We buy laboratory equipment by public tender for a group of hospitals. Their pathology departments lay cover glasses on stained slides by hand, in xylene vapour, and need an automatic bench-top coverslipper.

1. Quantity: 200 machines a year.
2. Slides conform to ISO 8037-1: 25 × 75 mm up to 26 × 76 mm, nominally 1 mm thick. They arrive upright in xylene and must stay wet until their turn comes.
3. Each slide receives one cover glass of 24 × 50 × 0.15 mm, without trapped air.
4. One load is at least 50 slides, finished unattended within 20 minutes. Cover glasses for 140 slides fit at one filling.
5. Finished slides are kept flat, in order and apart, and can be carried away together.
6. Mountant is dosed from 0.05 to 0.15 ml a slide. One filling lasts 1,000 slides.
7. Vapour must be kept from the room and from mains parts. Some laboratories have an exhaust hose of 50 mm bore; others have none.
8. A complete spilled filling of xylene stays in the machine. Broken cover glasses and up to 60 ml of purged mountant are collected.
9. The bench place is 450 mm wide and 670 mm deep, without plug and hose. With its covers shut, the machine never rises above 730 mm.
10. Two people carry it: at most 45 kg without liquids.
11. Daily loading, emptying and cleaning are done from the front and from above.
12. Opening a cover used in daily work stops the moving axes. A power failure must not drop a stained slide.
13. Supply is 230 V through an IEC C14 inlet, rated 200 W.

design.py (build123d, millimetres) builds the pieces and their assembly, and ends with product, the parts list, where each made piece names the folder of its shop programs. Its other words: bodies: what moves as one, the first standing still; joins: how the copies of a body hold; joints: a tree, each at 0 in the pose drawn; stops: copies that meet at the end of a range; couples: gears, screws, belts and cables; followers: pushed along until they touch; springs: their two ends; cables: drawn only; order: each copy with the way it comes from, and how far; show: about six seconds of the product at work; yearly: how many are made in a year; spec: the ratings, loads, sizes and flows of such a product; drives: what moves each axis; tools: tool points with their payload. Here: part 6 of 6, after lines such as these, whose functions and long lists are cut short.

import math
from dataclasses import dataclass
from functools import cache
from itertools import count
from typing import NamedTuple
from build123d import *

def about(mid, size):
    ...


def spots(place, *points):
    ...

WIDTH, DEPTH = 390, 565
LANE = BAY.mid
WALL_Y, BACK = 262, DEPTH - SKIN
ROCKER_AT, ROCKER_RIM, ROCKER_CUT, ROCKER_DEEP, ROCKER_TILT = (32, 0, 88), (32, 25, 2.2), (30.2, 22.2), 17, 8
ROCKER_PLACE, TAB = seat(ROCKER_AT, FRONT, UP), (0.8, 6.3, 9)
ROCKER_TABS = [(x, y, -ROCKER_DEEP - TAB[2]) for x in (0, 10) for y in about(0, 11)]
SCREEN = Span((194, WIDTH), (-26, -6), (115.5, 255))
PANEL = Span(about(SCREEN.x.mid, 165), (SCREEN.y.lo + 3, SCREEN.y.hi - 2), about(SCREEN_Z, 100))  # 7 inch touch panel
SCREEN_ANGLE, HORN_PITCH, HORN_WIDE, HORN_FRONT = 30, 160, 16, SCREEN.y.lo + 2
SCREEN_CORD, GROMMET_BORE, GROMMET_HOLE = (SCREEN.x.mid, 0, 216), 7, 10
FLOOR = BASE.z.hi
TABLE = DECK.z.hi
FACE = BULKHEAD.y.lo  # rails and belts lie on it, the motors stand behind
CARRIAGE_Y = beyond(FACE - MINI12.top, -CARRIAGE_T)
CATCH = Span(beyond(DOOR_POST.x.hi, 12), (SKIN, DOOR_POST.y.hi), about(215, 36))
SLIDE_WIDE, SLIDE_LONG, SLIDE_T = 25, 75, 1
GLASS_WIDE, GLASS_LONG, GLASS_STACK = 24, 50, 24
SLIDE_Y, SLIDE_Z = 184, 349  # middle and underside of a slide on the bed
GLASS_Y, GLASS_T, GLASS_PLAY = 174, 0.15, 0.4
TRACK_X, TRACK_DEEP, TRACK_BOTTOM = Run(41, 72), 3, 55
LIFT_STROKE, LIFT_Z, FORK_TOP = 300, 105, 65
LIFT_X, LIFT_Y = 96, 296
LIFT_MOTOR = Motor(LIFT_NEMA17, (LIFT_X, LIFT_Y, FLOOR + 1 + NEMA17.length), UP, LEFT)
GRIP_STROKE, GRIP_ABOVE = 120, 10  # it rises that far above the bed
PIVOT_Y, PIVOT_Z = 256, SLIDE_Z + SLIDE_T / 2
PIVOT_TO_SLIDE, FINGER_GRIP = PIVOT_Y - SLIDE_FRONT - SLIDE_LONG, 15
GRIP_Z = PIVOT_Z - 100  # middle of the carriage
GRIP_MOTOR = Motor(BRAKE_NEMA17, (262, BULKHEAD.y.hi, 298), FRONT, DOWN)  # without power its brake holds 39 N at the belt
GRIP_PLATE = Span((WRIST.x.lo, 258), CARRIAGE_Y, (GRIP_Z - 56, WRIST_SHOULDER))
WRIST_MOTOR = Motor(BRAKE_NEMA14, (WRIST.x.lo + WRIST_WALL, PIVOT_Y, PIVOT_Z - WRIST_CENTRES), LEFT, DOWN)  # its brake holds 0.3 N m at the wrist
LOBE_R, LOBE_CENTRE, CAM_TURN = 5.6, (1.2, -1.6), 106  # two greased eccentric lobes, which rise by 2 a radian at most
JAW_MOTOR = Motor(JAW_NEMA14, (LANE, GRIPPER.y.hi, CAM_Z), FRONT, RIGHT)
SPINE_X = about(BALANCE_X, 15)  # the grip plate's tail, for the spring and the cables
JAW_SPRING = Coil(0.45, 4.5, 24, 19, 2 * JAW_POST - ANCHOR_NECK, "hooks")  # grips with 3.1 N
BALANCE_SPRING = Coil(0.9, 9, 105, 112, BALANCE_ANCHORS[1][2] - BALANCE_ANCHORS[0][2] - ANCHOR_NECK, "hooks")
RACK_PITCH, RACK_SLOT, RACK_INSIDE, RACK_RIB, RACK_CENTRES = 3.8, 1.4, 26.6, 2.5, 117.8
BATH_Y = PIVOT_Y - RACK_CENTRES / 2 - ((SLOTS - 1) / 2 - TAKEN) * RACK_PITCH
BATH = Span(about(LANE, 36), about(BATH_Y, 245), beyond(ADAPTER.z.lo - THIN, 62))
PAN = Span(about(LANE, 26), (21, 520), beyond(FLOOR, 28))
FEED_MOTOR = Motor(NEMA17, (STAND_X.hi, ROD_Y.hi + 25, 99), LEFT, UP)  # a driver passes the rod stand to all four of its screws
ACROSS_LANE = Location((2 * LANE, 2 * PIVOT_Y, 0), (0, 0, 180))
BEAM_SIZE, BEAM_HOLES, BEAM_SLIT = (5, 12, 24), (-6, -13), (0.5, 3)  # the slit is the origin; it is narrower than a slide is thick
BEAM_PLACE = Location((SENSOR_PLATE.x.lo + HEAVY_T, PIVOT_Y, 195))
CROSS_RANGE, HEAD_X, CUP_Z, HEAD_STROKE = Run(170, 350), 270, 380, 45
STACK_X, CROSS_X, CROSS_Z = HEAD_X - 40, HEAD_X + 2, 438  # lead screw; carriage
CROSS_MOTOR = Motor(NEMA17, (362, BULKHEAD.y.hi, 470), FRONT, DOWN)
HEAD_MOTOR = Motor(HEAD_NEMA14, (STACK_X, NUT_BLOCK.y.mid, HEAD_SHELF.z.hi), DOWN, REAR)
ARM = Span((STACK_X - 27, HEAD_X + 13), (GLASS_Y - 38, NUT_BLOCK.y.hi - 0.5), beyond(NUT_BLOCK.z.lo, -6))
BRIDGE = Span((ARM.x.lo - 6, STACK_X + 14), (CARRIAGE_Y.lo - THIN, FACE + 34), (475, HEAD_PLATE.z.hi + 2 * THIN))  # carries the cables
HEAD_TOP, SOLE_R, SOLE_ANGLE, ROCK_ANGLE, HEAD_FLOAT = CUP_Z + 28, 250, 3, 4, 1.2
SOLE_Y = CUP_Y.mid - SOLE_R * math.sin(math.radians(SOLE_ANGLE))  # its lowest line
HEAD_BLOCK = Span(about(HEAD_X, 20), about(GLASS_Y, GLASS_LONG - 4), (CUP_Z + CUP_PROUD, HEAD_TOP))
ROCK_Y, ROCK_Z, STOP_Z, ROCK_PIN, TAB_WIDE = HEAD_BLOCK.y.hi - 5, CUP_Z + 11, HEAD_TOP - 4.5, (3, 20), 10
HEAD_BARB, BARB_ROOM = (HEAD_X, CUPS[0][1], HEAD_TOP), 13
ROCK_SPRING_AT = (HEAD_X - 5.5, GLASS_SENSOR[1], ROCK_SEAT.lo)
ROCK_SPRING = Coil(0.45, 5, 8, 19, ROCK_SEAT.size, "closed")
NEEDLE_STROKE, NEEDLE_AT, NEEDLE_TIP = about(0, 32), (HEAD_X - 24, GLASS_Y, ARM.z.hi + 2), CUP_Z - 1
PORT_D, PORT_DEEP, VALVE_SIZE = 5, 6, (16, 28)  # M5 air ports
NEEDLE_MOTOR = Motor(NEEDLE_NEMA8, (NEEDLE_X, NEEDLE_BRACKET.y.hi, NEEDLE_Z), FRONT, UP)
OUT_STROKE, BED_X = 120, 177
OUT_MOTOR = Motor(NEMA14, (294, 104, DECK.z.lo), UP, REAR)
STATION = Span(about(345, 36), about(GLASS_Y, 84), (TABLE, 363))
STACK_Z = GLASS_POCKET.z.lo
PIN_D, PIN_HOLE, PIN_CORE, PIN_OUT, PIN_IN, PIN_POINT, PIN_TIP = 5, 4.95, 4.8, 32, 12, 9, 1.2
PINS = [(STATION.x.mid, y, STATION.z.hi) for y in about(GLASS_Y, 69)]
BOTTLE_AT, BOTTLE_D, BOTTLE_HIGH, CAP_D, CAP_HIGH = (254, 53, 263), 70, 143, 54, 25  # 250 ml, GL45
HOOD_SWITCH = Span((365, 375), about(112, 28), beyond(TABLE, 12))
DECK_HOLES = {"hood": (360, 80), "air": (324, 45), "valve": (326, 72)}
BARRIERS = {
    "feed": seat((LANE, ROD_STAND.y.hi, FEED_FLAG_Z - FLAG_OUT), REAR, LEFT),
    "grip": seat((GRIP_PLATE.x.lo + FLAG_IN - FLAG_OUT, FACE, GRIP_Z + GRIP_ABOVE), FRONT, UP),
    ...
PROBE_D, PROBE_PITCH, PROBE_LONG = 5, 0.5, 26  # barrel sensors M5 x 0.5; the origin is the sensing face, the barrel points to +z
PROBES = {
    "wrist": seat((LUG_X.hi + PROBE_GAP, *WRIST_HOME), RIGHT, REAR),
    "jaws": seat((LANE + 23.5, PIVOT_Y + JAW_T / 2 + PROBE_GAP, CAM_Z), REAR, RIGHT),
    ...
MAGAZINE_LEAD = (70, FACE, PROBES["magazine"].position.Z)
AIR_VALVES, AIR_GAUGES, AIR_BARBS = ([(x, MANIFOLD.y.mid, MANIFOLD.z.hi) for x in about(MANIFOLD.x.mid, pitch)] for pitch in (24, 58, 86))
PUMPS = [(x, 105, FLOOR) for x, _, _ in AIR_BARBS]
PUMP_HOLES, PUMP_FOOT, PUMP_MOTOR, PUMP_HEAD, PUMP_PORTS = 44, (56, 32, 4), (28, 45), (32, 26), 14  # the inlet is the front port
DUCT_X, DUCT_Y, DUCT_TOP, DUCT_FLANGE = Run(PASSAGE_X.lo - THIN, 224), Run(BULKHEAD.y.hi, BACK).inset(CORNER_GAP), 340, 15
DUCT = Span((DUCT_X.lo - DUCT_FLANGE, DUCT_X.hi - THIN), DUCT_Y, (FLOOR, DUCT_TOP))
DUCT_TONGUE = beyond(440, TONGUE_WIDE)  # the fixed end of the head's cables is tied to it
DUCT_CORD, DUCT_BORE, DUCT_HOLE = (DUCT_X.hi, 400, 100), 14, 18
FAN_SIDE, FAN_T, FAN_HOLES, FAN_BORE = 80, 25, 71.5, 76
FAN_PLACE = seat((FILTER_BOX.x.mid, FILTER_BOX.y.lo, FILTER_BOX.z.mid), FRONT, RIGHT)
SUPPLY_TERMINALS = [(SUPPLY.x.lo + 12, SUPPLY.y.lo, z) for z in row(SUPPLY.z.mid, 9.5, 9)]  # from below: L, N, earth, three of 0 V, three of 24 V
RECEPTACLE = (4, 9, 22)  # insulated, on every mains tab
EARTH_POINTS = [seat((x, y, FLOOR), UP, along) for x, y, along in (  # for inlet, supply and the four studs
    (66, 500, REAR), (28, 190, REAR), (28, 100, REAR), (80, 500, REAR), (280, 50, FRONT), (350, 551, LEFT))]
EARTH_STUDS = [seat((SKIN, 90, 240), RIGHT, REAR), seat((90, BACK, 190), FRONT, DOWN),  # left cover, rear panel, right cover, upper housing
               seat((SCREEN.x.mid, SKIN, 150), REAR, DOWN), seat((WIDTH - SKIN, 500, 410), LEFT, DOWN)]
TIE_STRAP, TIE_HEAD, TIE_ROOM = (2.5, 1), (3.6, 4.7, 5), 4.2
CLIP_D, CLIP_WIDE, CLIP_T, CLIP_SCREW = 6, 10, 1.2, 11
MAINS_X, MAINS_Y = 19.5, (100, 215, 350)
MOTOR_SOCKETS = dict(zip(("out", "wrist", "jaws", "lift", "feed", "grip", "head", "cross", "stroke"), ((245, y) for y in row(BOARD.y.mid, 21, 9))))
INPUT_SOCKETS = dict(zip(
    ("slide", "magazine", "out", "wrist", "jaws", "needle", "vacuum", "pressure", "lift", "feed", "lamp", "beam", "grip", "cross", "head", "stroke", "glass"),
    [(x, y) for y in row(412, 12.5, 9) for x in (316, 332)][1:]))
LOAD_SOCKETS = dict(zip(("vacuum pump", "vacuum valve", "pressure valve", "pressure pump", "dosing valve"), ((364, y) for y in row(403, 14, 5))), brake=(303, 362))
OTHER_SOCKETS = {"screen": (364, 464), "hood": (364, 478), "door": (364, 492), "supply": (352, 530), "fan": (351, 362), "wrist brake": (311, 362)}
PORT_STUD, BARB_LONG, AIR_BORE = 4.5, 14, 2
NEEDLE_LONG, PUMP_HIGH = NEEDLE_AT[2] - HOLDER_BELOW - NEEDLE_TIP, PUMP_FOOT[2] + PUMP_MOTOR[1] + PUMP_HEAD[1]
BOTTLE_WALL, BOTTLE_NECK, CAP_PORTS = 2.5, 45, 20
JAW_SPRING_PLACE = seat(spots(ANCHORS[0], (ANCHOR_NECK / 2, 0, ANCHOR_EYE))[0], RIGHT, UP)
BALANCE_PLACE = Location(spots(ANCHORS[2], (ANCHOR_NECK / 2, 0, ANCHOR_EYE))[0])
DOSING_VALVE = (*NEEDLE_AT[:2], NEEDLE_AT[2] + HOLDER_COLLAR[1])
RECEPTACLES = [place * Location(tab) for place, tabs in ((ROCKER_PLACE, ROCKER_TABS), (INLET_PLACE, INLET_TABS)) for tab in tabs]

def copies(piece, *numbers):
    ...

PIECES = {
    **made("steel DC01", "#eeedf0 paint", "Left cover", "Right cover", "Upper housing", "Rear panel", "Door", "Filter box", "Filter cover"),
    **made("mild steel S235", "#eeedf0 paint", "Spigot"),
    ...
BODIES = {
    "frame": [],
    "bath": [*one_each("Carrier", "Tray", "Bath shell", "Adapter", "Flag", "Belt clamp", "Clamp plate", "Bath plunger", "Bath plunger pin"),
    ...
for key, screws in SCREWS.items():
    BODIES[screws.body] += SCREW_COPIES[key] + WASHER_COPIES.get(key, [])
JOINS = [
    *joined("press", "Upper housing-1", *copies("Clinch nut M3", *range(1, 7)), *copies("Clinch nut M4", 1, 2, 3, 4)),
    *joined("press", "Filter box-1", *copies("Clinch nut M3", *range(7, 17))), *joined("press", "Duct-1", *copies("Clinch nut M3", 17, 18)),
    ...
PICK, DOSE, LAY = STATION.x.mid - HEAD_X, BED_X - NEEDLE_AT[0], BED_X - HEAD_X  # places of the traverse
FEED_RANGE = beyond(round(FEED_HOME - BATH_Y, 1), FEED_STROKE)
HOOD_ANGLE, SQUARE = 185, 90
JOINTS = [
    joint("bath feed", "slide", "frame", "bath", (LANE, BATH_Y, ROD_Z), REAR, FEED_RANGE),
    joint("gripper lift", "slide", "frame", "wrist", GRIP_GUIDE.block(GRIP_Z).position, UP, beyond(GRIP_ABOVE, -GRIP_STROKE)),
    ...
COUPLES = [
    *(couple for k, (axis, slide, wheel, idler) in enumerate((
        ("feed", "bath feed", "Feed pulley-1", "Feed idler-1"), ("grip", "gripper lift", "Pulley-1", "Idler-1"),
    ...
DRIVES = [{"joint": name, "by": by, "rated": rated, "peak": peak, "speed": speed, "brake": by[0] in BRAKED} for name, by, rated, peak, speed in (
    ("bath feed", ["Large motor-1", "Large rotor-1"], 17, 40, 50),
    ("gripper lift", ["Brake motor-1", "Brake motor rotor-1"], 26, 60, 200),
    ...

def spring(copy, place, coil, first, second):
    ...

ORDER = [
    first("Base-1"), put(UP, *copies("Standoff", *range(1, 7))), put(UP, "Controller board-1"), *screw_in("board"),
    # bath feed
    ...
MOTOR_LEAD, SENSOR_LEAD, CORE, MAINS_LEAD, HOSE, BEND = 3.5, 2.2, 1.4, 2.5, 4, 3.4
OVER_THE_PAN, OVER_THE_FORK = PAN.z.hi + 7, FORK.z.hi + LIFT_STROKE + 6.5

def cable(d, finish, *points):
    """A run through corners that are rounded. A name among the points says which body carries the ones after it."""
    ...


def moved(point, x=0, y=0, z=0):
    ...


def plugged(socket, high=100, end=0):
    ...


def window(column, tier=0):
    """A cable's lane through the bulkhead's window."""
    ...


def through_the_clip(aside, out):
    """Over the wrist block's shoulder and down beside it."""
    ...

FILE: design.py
def down_the_spine(lane, column):
    """Tied to the grip plate's tail; from there a loop hangs down, long enough for the stroke."""
    x, y, (_, (across, _, z), end) = SPINE_X.lo + lane, CARRIAGE_Y.lo - TIE_ROOM / 2, window(column)
    return [(x, y, GRIP_Z - 14), (x, y, GRIP_PLATE.z.lo + 8), "frame", (x, y, 62), (across, y - 30, 62), (across, y - 30, z), end]


def off_the_arm(lane, beside):
    """Under the needle's motor to the arm's neck, and up in a bow that is long enough for the head's stroke; the bows stand one behind the other."""
    x, y, z, top = ARM.x.lo + lane, WALL_Y + 3 + lane, ARM.z.hi + TIE_ROOM / 2, BRIDGE.z.hi + TIE_ROOM / 2
    bow, over, crown = ARM.x.lo - 20, BRIDGE.x.lo + lane, top + 4 - lane
    return ["head", (*beside, z), (x, beside[1], z), (x, y, z),
            "traverse", (bow, y, OVER_THE_FORK), (bow, y, crown - 7), (over, y, crown), (over, BRIDGE.y.lo - 4, top)]


def past_the_pin(aside, above):
    """Higher than the glass station's rear pin and to the left of it, while the head takes the last glass."""
    return HEAD_X - aside, PINS[1][1] + PIN_D, STATION.z.hi + PIN_OUT + HEAD_STROKE + above


def over_the_bridge(lane):
    """Tied to its tongue and to the duct's; between them a bow, long enough for the traverse."""
    x, z, down = BRIDGE.x.lo + lane, BRIDGE.z.hi + TIE_ROOM / 2, (DUCT_X.hi + TIE_ROOM / 2, DUCT_TONGUE.hi - lane)
    return [(x, FACE + 18, z), (x, BRIDGE.y.hi + 10, z), "frame", (x - 70, down[1], 450), (*down, 400), (*down, 300)]


def out_of_the_duct(way, socket):
    """Seven cables lie round the bore of the duct's grommet."""
    _, y, z = Vector(DUCT_CORD) + Vector(0, 0, 4.5).rotate(Axis.X, way * 360 / 7)
    return [(DUCT_X.hi - 22, y, z), (DUCT_X.hi + 18, y, z), *plugged(socket, z)]


def along_the_lane(y, way, socket):
    """Over the drip pan, and beside it through the bulkhead's passage."""
    x = PAN.x.hi + 4 * way
    return [(x, y, OVER_THE_PAN), (x, DUCT_CORD[1], OVER_THE_PAN), *out_of_the_duct(way, socket)]


def over_the_duct(y, z, socket, end=0):
    return [(DUCT.x.lo, y, z), (DUCT.x.lo, y, DUCT_TOP + 5), (DUCT_X.hi + 70, y, DUCT_TOP + 5), *plugged(socket, 200, end)]


def tail(point, z):
    return moved(point, z=z), moved(point, z=z + 22)


def sensor_end(name, out):
    return spots(PROBES[name], (0, 0, PROBE_LONG), (0, 0, PROBE_LONG + out))


def behind(axis, out):
    return spots(BARRIERS[axis], (0, 0, 0), (0, 0, -out))


def motor_cable(*points):
    return cable(MOTOR_LEAD, "black rubber", *points)


def sensor_cable(*points):
    return cable(SENSOR_LEAD, "grey plastic", *points)


def twin(*points):
    """Two cores side by side."""
    middle = cable(2 * CORE, None, *points)["through"]

    def beside(at, way, side):
        across = Vector(3, 2, 1) - Vector(way) * Vector(3, 2, 1).dot(Vector(way))
        return [round(v, 2) for v in Vector(at) + across.normalized() * side * CORE / 2]

    return [{"d": CORE, "finish": f"{colour} plastic", "through": [[body, beside(at, way, side), way] for body, at, way in middle]}
            for colour, side in (("red", 1), ("black", -1))]


def hose(*points):
    return cable(HOSE, "white plastic", *points)


def mains_wire(colour, start, aside, up, end):
    """Through the clips on the base, between the rocker and what lies at the rear."""
    x, z = MAINS_X + aside * 1.2, FLOOR + CLIP_T + CLIP_D / 2 + up * 1.2
    down = [(x, start[1] - 50, start[2]), (x, MAINS_Y[2] + 20, z)] if start[1] > MAINS_Y[2] else [(x - 6, 260, z + 6), (x, MAINS_Y[1] + 20, z)]
    return cable(MAINS_LEAD, f"{colour} plastic", start, moved(start, y=-20), *down, (x, MAINS_Y[0] - 14, z), moved(end, y=22), end)


def earth_wire(point, *points):
    return cable(MAINS_LEAD, "#7ab82c plastic", *points, *spots(point, (34, 0, 2.2), (18, 0, 2.2)))


MAINS_PINS = [spots(place, (0, 0, TAB[2] - RECEPTACLE[2]))[0] for place in RECEPTACLES]

SWITCH_PINS, INLET_PINS = MAINS_PINS[:len(ROCKER_TABS)], MAINS_PINS[len(ROCKER_TABS):]
SUPPLY_PINS = [tuple(moved(at, y=2)) for at in SUPPLY_TERMINALS]
VALVE_TOP = VALVE_SIZE[1] + 10
CAP_TAILS = [moved(BOTTLE_AT, x=x, z=BOTTLE_HIGH + 10) for x in about(0, CAP_PORTS)]
BEAM_LEADS = [spots(place * BEAM_PLACE, (BEAM_SIZE[0] / 2, 0, BEAM_SIZE[1] / 2 - BEAM_SIZE[2]))[0] for place in (Location(), ACROSS_LANE)]
FAN_LEAD = spots(FAN_PLACE, (FAN_SIDE / 2, -20, FAN_T / 2))[0]
FEED_LEAD = spots(BARRIERS["feed"], (0, -6.5, 8.5))[0]
BRAKE_LEAD, WRIST_BRAKE_LEAD = moved(GRIP_MOTOR.outlet, x=5), moved(WRIST_MOTOR.outlet, y=5)
VALVE_LEAD = moved(DOSING_VALVE, y=-VALVE_SIZE[0] / 2, z=16)
NEEDLE_LOOP = moved(NEEDLE_MOTOR.outlet, x=26, z=12)
ARM_TURNS = dict(stroke=236.5, needle=238.8, glass=241.1, hose=244.3, motor=249)  # the y at which each run crosses to the arm's neck

CABLES = [
    # motors
    motor_cable(OUT_MOTOR.outlet, moved(OUT_MOTOR.outlet, y=14), moved(OUT_MOTOR.outlet, y=14, z=-110), *window(0, 3), *plugged(MOTOR_SOCKETS["out"], 130)),
    motor_cable("wrist", WRIST_MOTOR.outlet, moved(WRIST_MOTOR.outlet, z=-14), *down_the_spine(1.8, 0), *plugged(MOTOR_SOCKETS["wrist"], 120)),
    motor_cable("gripper", JAW_MOTOR.outlet, moved(JAW_MOTOR.outlet, x=13.5), *through_the_clip(-1.1, 20), *down_the_spine(10, 3), *plugged(MOTOR_SOCKETS["jaws"], 115)),
    motor_cable(LIFT_MOTOR.outlet, moved(LIFT_MOTOR.outlet, x=-12.5), moved(LIFT_MOTOR.outlet, x=-12.5, y=27), (80, LIFT_Y + 27, LIFT_MOTOR.outlet[2]),
                (110, LIFT_Y + 27, OVER_THE_PAN), *along_the_lane(LIFT_Y + 27, 1, MOTOR_SOCKETS["lift"])),
    motor_cable(FEED_MOTOR.outlet, moved(FEED_MOTOR.outlet, z=22), (202, 405, 144), *out_of_the_duct(6, MOTOR_SOCKETS["feed"])),
    motor_cable(GRIP_MOTOR.outlet, moved(GRIP_MOTOR.outlet, z=-40), *plugged(MOTOR_SOCKETS["grip"], 150)),
    motor_cable("traverse", HEAD_MOTOR.outlet, moved(HEAD_MOTOR.outlet, y=16), *over_the_bridge(16.4), *plugged(MOTOR_SOCKETS["head"], 150)),
    motor_cable(CROSS_MOTOR.outlet, moved(CROSS_MOTOR.outlet, z=-130), *plugged(MOTOR_SOCKETS["cross"], 150)),
    motor_cable("head", NEEDLE_MOTOR.outlet, moved(NEEDLE_MOTOR.outlet, z=12), NEEDLE_LOOP, *off_the_arm(12.8, (NEEDLE_LOOP.X, ARM_TURNS["motor"])),
                *over_the_bridge(12.8), *plugged(MOTOR_SOCKETS["stroke"], 150)),
    # sensors
    sensor_cable(*behind("out", 120), *window(1, 3), *plugged(INPUT_SOCKETS["out"], 140)),
    sensor_cable("wrist", *sensor_end("wrist", 12), (226, 298, 300), *down_the_spine(4.7, 1), *plugged(INPUT_SOCKETS["wrist"], 120)),
    sensor_cable("gripper", *sensor_end("jaws", 8), *through_the_clip(1.8, 16), *down_the_spine(7, 2), *plugged(INPUT_SOCKETS["jaws"], 120)),
    sensor_cable("head", *sensor_end("stroke", 8), *off_the_arm(1.2, (PROBES["stroke"].position.X, ARM_TURNS["stroke"])), *over_the_bridge(1.2),
                 *plugged(INPUT_SOCKETS["stroke"], 150)),
    sensor_cable("head", sensor_end("needle", 0)[0], *off_the_arm(3.5, (NEEDLE_AT[0], ARM_TURNS["needle"])), *over_the_bridge(3.5), *plugged(INPUT_SOCKETS["needle"], 150)),
    *(sensor_cable(moved(at, z=26), moved(at, z=70), *window(column, 1), *plugged(INPUT_SOCKETS[name], 125))
      for at, column, name in zip(AIR_GAUGES, (5, 9), ("vacuum", "pressure"))),
    sensor_cable(*spots(BARRIERS["lift"], (0, 6.5, 8.5), (0, 26, 8.5), (0, 26, OVER_THE_PAN - FLOOR)),
                 *along_the_lane(BARRIERS["lift"].position.Y, 3, INPUT_SOCKETS["lift"])),
    sensor_cable(FEED_LEAD, (*FEED_LEAD[:2], OVER_THE_PAN), *along_the_lane(FEED_LEAD[1], 4, INPUT_SOCKETS["feed"])),
    sensor_cable(BEAM_LEADS[1], moved(BEAM_LEADS[1], z=-38), moved(BEAM_LEADS[1], y=-32, z=-38), (280, 224, 139), *window(3, 2), *plugged(INPUT_SOCKETS["beam"], 132)),
    sensor_cable(BEAM_LEADS[0], (*BEAM_LEADS[0][:2], OVER_THE_PAN), *along_the_lane(PIVOT_Y, 2, INPUT_SOCKETS["lamp"])),
    sensor_cable(*behind("grip", 60), *out_of_the_duct(0, INPUT_SOCKETS["grip"])),
    sensor_cable(*sensor_end("slide", 14), (270, 205, 290), *window(5, 2), *plugged(INPUT_SOCKETS["slide"], 139)),
    sensor_cable(*sensor_end("magazine", 10), (MAGAZINE_LEAD[0], 262, MAGAZINE_LEAD[2]), moved(MAGAZINE_LEAD, y=90),
                 *over_the_duct(FACE + 90, MAGAZINE_LEAD[2], INPUT_SOCKETS["magazine"])),
    sensor_cable(*behind("cross", 60), moved(BARRIERS["cross"].position, x=130, y=95), *plugged(INPUT_SOCKETS["cross"], 180)),
    sensor_cable("traverse", *spots(BARRIERS["head"], (-3.5, 0, 1.5), (-16, 0, 1.5), (-28, 0, 5), (CROSS_Z - BRIDGE.z.hi - TIE_ROOM / 2, 0, 5)),
                 (BRIDGE.x.hi - 6, FACE, BRIDGE.z.hi + TIE_ROOM / 2), *over_the_bridge(19.4), *plugged(INPUT_SOCKETS["head"], 150)),
    sensor_cable("head block", *sensor_end("glass", 21), "head", past_the_pin(13, 2), *off_the_arm(5.8, (HEAD_X - 13, ARM_TURNS["glass"])), *over_the_bridge(5.8),
                 *plugged(INPUT_SOCKETS["glass"], 150)),
    *twin((HOOD_SWITCH.x.mid, HOOD_SWITCH.y.lo, TABLE + 9), (*DECK_HOLES["hood"], TABLE + 9), (*DECK_HOLES["hood"], 220), *window(13, 3),
          *plugged(OTHER_SOCKETS["hood"], 146)),
    *twin((CATCH.x.mid, CATCH.y.hi, CATCH.z.hi - 8), (CATCH.x.mid, 46, CATCH.z.hi - 8), (CATCH.x.mid, 46, 252), (186, 100, 252), *window(4, 3),
          *plugged(OTHER_SOCKETS["door"], 152)),
    # pumps, valves, brakes, fan and screen
    *(core for at, side, column, name in zip(PUMPS, (1, -1), (6, 8), ("vacuum pump", "pressure pump")) for core in twin(
        moved(at, x=side * PUMP_MOTOR[0] / 2, z=25), moved(at, x=side * 39, z=25), moved(at, x=side * 39, z=100), *window(column, 1), *plugged(LOAD_SOCKETS[name], 125))),
    *(core for at, column, name in zip(AIR_VALVES, (10, 12), ("vacuum valve", "pressure valve")) for core in twin(
        moved(at, y=VALVE_SIZE[0] / 2, z=18), moved(at, y=50, z=18), *window(column), *plugged(LOAD_SOCKETS[name], 118))),
    # The dosing valve's lead hangs free beside its hose, so that the dispenser can be lifted over into the vial.
    *twin("needle", VALVE_LEAD, moved(VALVE_LEAD, y=-12), moved(VALVE_LEAD, y=-12, z=36), "frame", (352, 112, 462), (*DECK_HOLES["valve"], 420), (*DECK_HOLES["valve"], 220), *window(8, 3),
          *plugged(LOAD_SOCKETS["dosing valve"], 146)),
    *twin(BRAKE_LEAD, moved(BRAKE_LEAD, z=-40), *plugged(LOAD_SOCKETS["brake"], 170)),
    *twin("wrist", WRIST_BRAKE_LEAD, moved(WRIST_BRAKE_LEAD, z=-11), *down_the_spine(13.4, 4), *plugged(OTHER_SOCKETS["wrist brake"], 120)),
    motor_cable(FAN_LEAD, moved(FAN_LEAD, x=15), (202, 410, 160), *out_of_the_duct(5, OTHER_SOCKETS["fan"])),
    cable(HOSE, "black rubber", "screen", moved(SCREEN_CORD, y=PANEL.y.hi - 6), moved(SCREEN_CORD, y=SCREEN.y.hi), "frame", moved(SCREEN_CORD, y=40), (350, 40, 160),
          (350, 130, 200), *window(11, 3), *plugged(OTHER_SOCKETS["screen"], 140)),
    # 24 V, mains and earth
    *(cable(MAINS_LEAD, f"{colour} plastic", pin, moved(pin, y=-out), (pin[0], pin[1] - out, 215 + out), (pin[0], 530 - out, 215 + out),
            *over_the_duct(530 - out, 215 + out, (OTHER_SOCKETS["supply"][0] + x, OTHER_SOCKETS["supply"][1]), 12))
      for colour, pin, out, x in (("red", SUPPLY_PINS[8], 18, -2.5), ("black", SUPPLY_PINS[5], 26, 2.5))),
    mains_wire("brown", INLET_PINS[0], 1, 1, SWITCH_PINS[3]), mains_wire("blue", INLET_PINS[1], 1, -1, SWITCH_PINS[2]),
    mains_wire("brown", SUPPLY_PINS[0], -1, -1, SWITCH_PINS[1]), mains_wire("blue", SUPPLY_PINS[1], -1, 1, SWITCH_PINS[0]),
    earth_wire(EARTH_POINTS[0], INLET_PINS[2], moved(INLET_PINS[2], y=-14), (66, 500, 170), (66, 534, 110)),
    earth_wire(EARTH_POINTS[1], SUPPLY_PINS[2], moved(SUPPLY_PINS[2], y=-14), (28, 276, 60)),
    *(earth_wire(point, *spots(place, (18, 0, 3.2), (36, 0, 3.2)), *way) for point, place, way in zip(
        EARTH_POINTS[2:], EARTH_STUDS, ([(28, 134, 215)], [(80, 534, 110)], [(220, 30, 110), (280, 16, 70)], [(362, 520, 345), (316, 551, 150)]))),
    # hoses
    *(hose(*tail(moved(pump, y=port), PUMP_HIGH + 10), moved(barb, z=PUMP_HIGH + 32), moved(barb, z=BARB_LONG))
      for pump, port, barb in zip(PUMPS, about(0, PUMP_PORTS), AIR_BARBS)),
    hose("head block", *tail(HEAD_BARB, BARB_LONG), "head", past_the_pin(9, 6), *off_the_arm(9, (HEAD_X - 9, ARM_TURNS["hose"])), *over_the_bridge(9),
         (325, 400, 146), *window(6, 3)[:0:-1], (AIR_VALVES[0][0], AIR_VALVES[0][1], 146), moved(AIR_VALVES[0], z=VALVE_TOP)),
    cable(HOSE, "black rubber", *tail(CAP_TAILS[1], 0), (*DECK_HOLES["air"], CAP_TAILS[1].Z + 22), (*DECK_HOLES["air"], 230),
          moved(AIR_VALVES[1], z=VALVE_TOP + 70), moved(AIR_VALVES[1], z=VALVE_TOP)),
    hose(*tail(CAP_TAILS[0], 0), (324, 100, 468), "needle", *tail(DOSING_VALVE, VALVE_TOP)[::-1]),
]

FLOWS = [*({"of": "air", "bar": 0.6, "in": list(moved(barb, z=BARB_LONG - 1)), "out": list(moved(valve, z=VALVE_TOP - 1)), "bore": 1.5}
           for barb, valve in zip(AIR_BARBS, AIR_VALVES)),
         {"of": "mountant", "bar": 0.6, "in": list(moved(DOSING_VALVE, z=VALVE_TOP - 1)), "out": [*NEEDLE_AT[:2], NEEDLE_TIP + 1], "bore": 0.8}]

TOUCH = SLIDE_Z + SLIDE_T + GLASS_T - HEAD_BLOCK.z.lo
SOLE_AXIS = Vector(0, SOLE_Y - ROCK_Y, HEAD_BLOCK.z.lo + SOLE_R - ROCK_Z)
ROLL = SOLE_AXIS.rotate(Axis.X, -SOLE_ANGLE).Z - SOLE_AXIS.Z  # the head sinks so far while the sole rolls
SHOW = [{"move": move, "seconds": seconds} for move, seconds in (
    ({"hood": 100, "door": SQUARE, "screen": 20, "rocker": 2 * ROCKER_TILT, "bath feed": FEED_RANGE.lo}, 0.6),
    ({"bath feed": 0, "head traverse": PICK, "jaw cam": CAM_TURN}, 0.4),
    ({"gripper lift": GRIP_ABOVE - GRIP_STROKE, "head lift": STACK_Z + GLASS_STACK - HEAD_BLOCK.z.lo - ROLL, "head rock.turn": SOLE_ANGLE}, 0.5),  # take a slide and a glass
    ({"jaw cam": 0, "head lift": 0, "head rock.turn": 0, "needle stroke": NEEDLE_STROKE.hi}, 0.3),
    ({"gripper lift": GRIP_ABOVE, "head traverse": 0}, 0.5),
    ({"slide turn": SQUARE, "bath feed": RACK_PITCH}, 0.4),
    ({"outfeed": LANE - BED_X}, 0.2),  # the bed takes the slide
    ({"gripper lift": 1.5 * SLIDE_T, "jaw cam": CAM_TURN}, 0.2),
    ({"gripper lift": GRIP_ABOVE}, 0.1),
    ({"outfeed": 0, "jaw cam": 0, "head traverse": DOSE}, 0.3),
    ({"head lift": SLIDE_Z + SLIDE_T + 2 - NEEDLE_TIP, "slide turn": 0}, 0.4),
    ({"needle stroke": NEEDLE_STROKE.lo}, 0.6),  # the line of mountant
    ({"head traverse": LAY, "head lift": -22, "gripper lift": 0, "needle stroke": 0}, 0.3),
    ({"head lift": TOUCH}, 0.2),
    ({"head lift": TOUCH - ROLL, "head rock.turn": SOLE_ANGLE}, 0.3),  # the glass is laid down from its front end
    ({"head lift": TOUCH - ROLL - HEAD_FLOAT / 2, "head rock.slide": HEAD_FLOAT / 2}, 0.1),
    ({"head lift": 0, "head rock.turn": 0, "head rock.slide": 0}, 0.3),
    ({"outfeed": -OUT_STROKE, "head traverse": 0}, 0.4),  # into the magazine
    ({"outfeed": 0}, 0.3),
    ({"magazine lift": 260, "bath feed": 200, "fan": 1440}, 0.9))]

product = {
    "name": "Automatic glass coverslipper",
    "yearly": 200,
    "pieces": PIECES,
    "bodies": BODIES,
    "joins": JOINS,
    "joints": JOINTS,
    "couples": COUPLES,
    "followers": [{"joint": name, "between": [f"Jaw-{k}", "Cam-1"], "toward": -1} for k, name in ((1, "right jaw"), (2, "left jaw"))],
    "springs": [spring("Jaw spring-1", JAW_SPRING_PLACE, JAW_SPRING, "left jaw", "right jaw"),
                spring("Balance spring-1", BALANCE_PLACE, BALANCE_SPRING, "wrist", "frame"),
                spring("Head spring-1", Location(ROCK_SPRING_AT), ROCK_SPRING, "head block", "head")],
    "stops": [{"joint": "bath feed", "at": end, "between": ["Carrier-1", buffer]} for end, buffer in zip(FEED_RANGE, copies("Feed buffer", 1, 2))] + [
              *({"joint": "head rock.turn", "at": end, "between": ["Head block-1", "Dowel-2"]} for end in (0, ROCK_ANGLE)),
              *({"joint": "head rock.slide", "at": end, "between": ["Head block-1", "Dowel-1"]} for end in (0, HEAD_FLOAT)),
              {"joint": "hood", "at": 0, "between": ["Hood shell-1", "Hood bumper-1"]},
              {"joint": "screen", "at": SCREEN_ANGLE, "between": ["Screen case-1", "Right cover-1"]},
              {"joint": "door", "at": 0, "between": ["Door-1", "Door catch-1"]}],
    "drives": DRIVES,
    "tools": [{"on": "Jaw-1", "at": [LANE, PIVOT_Y, PIVOT_Z - PIVOT_TO_SLIDE], "payload_kg": 0.005},
              {"on": "Head block-1", "at": [HEAD_X, GLASS_Y, CUP_Z], "payload_kg": 0.001},
              {"on": "Tray-1", "at": [LANE, BATH_Y, BATH.z.mid], "payload_kg": 0.6},
              {"on": "Fork-1", "at": [TRACK_X.mid, SLIDE_Y, FORK_TOP], "payload_kg": 0.35}],
    "cables": CABLES,
    "order": ORDER,
    "show": SHOW,
    "spec": {"size": [590, WIDTH, 620], "grams": 38000, "volts": 230, "watts": 200, "flows": FLOWS},
}
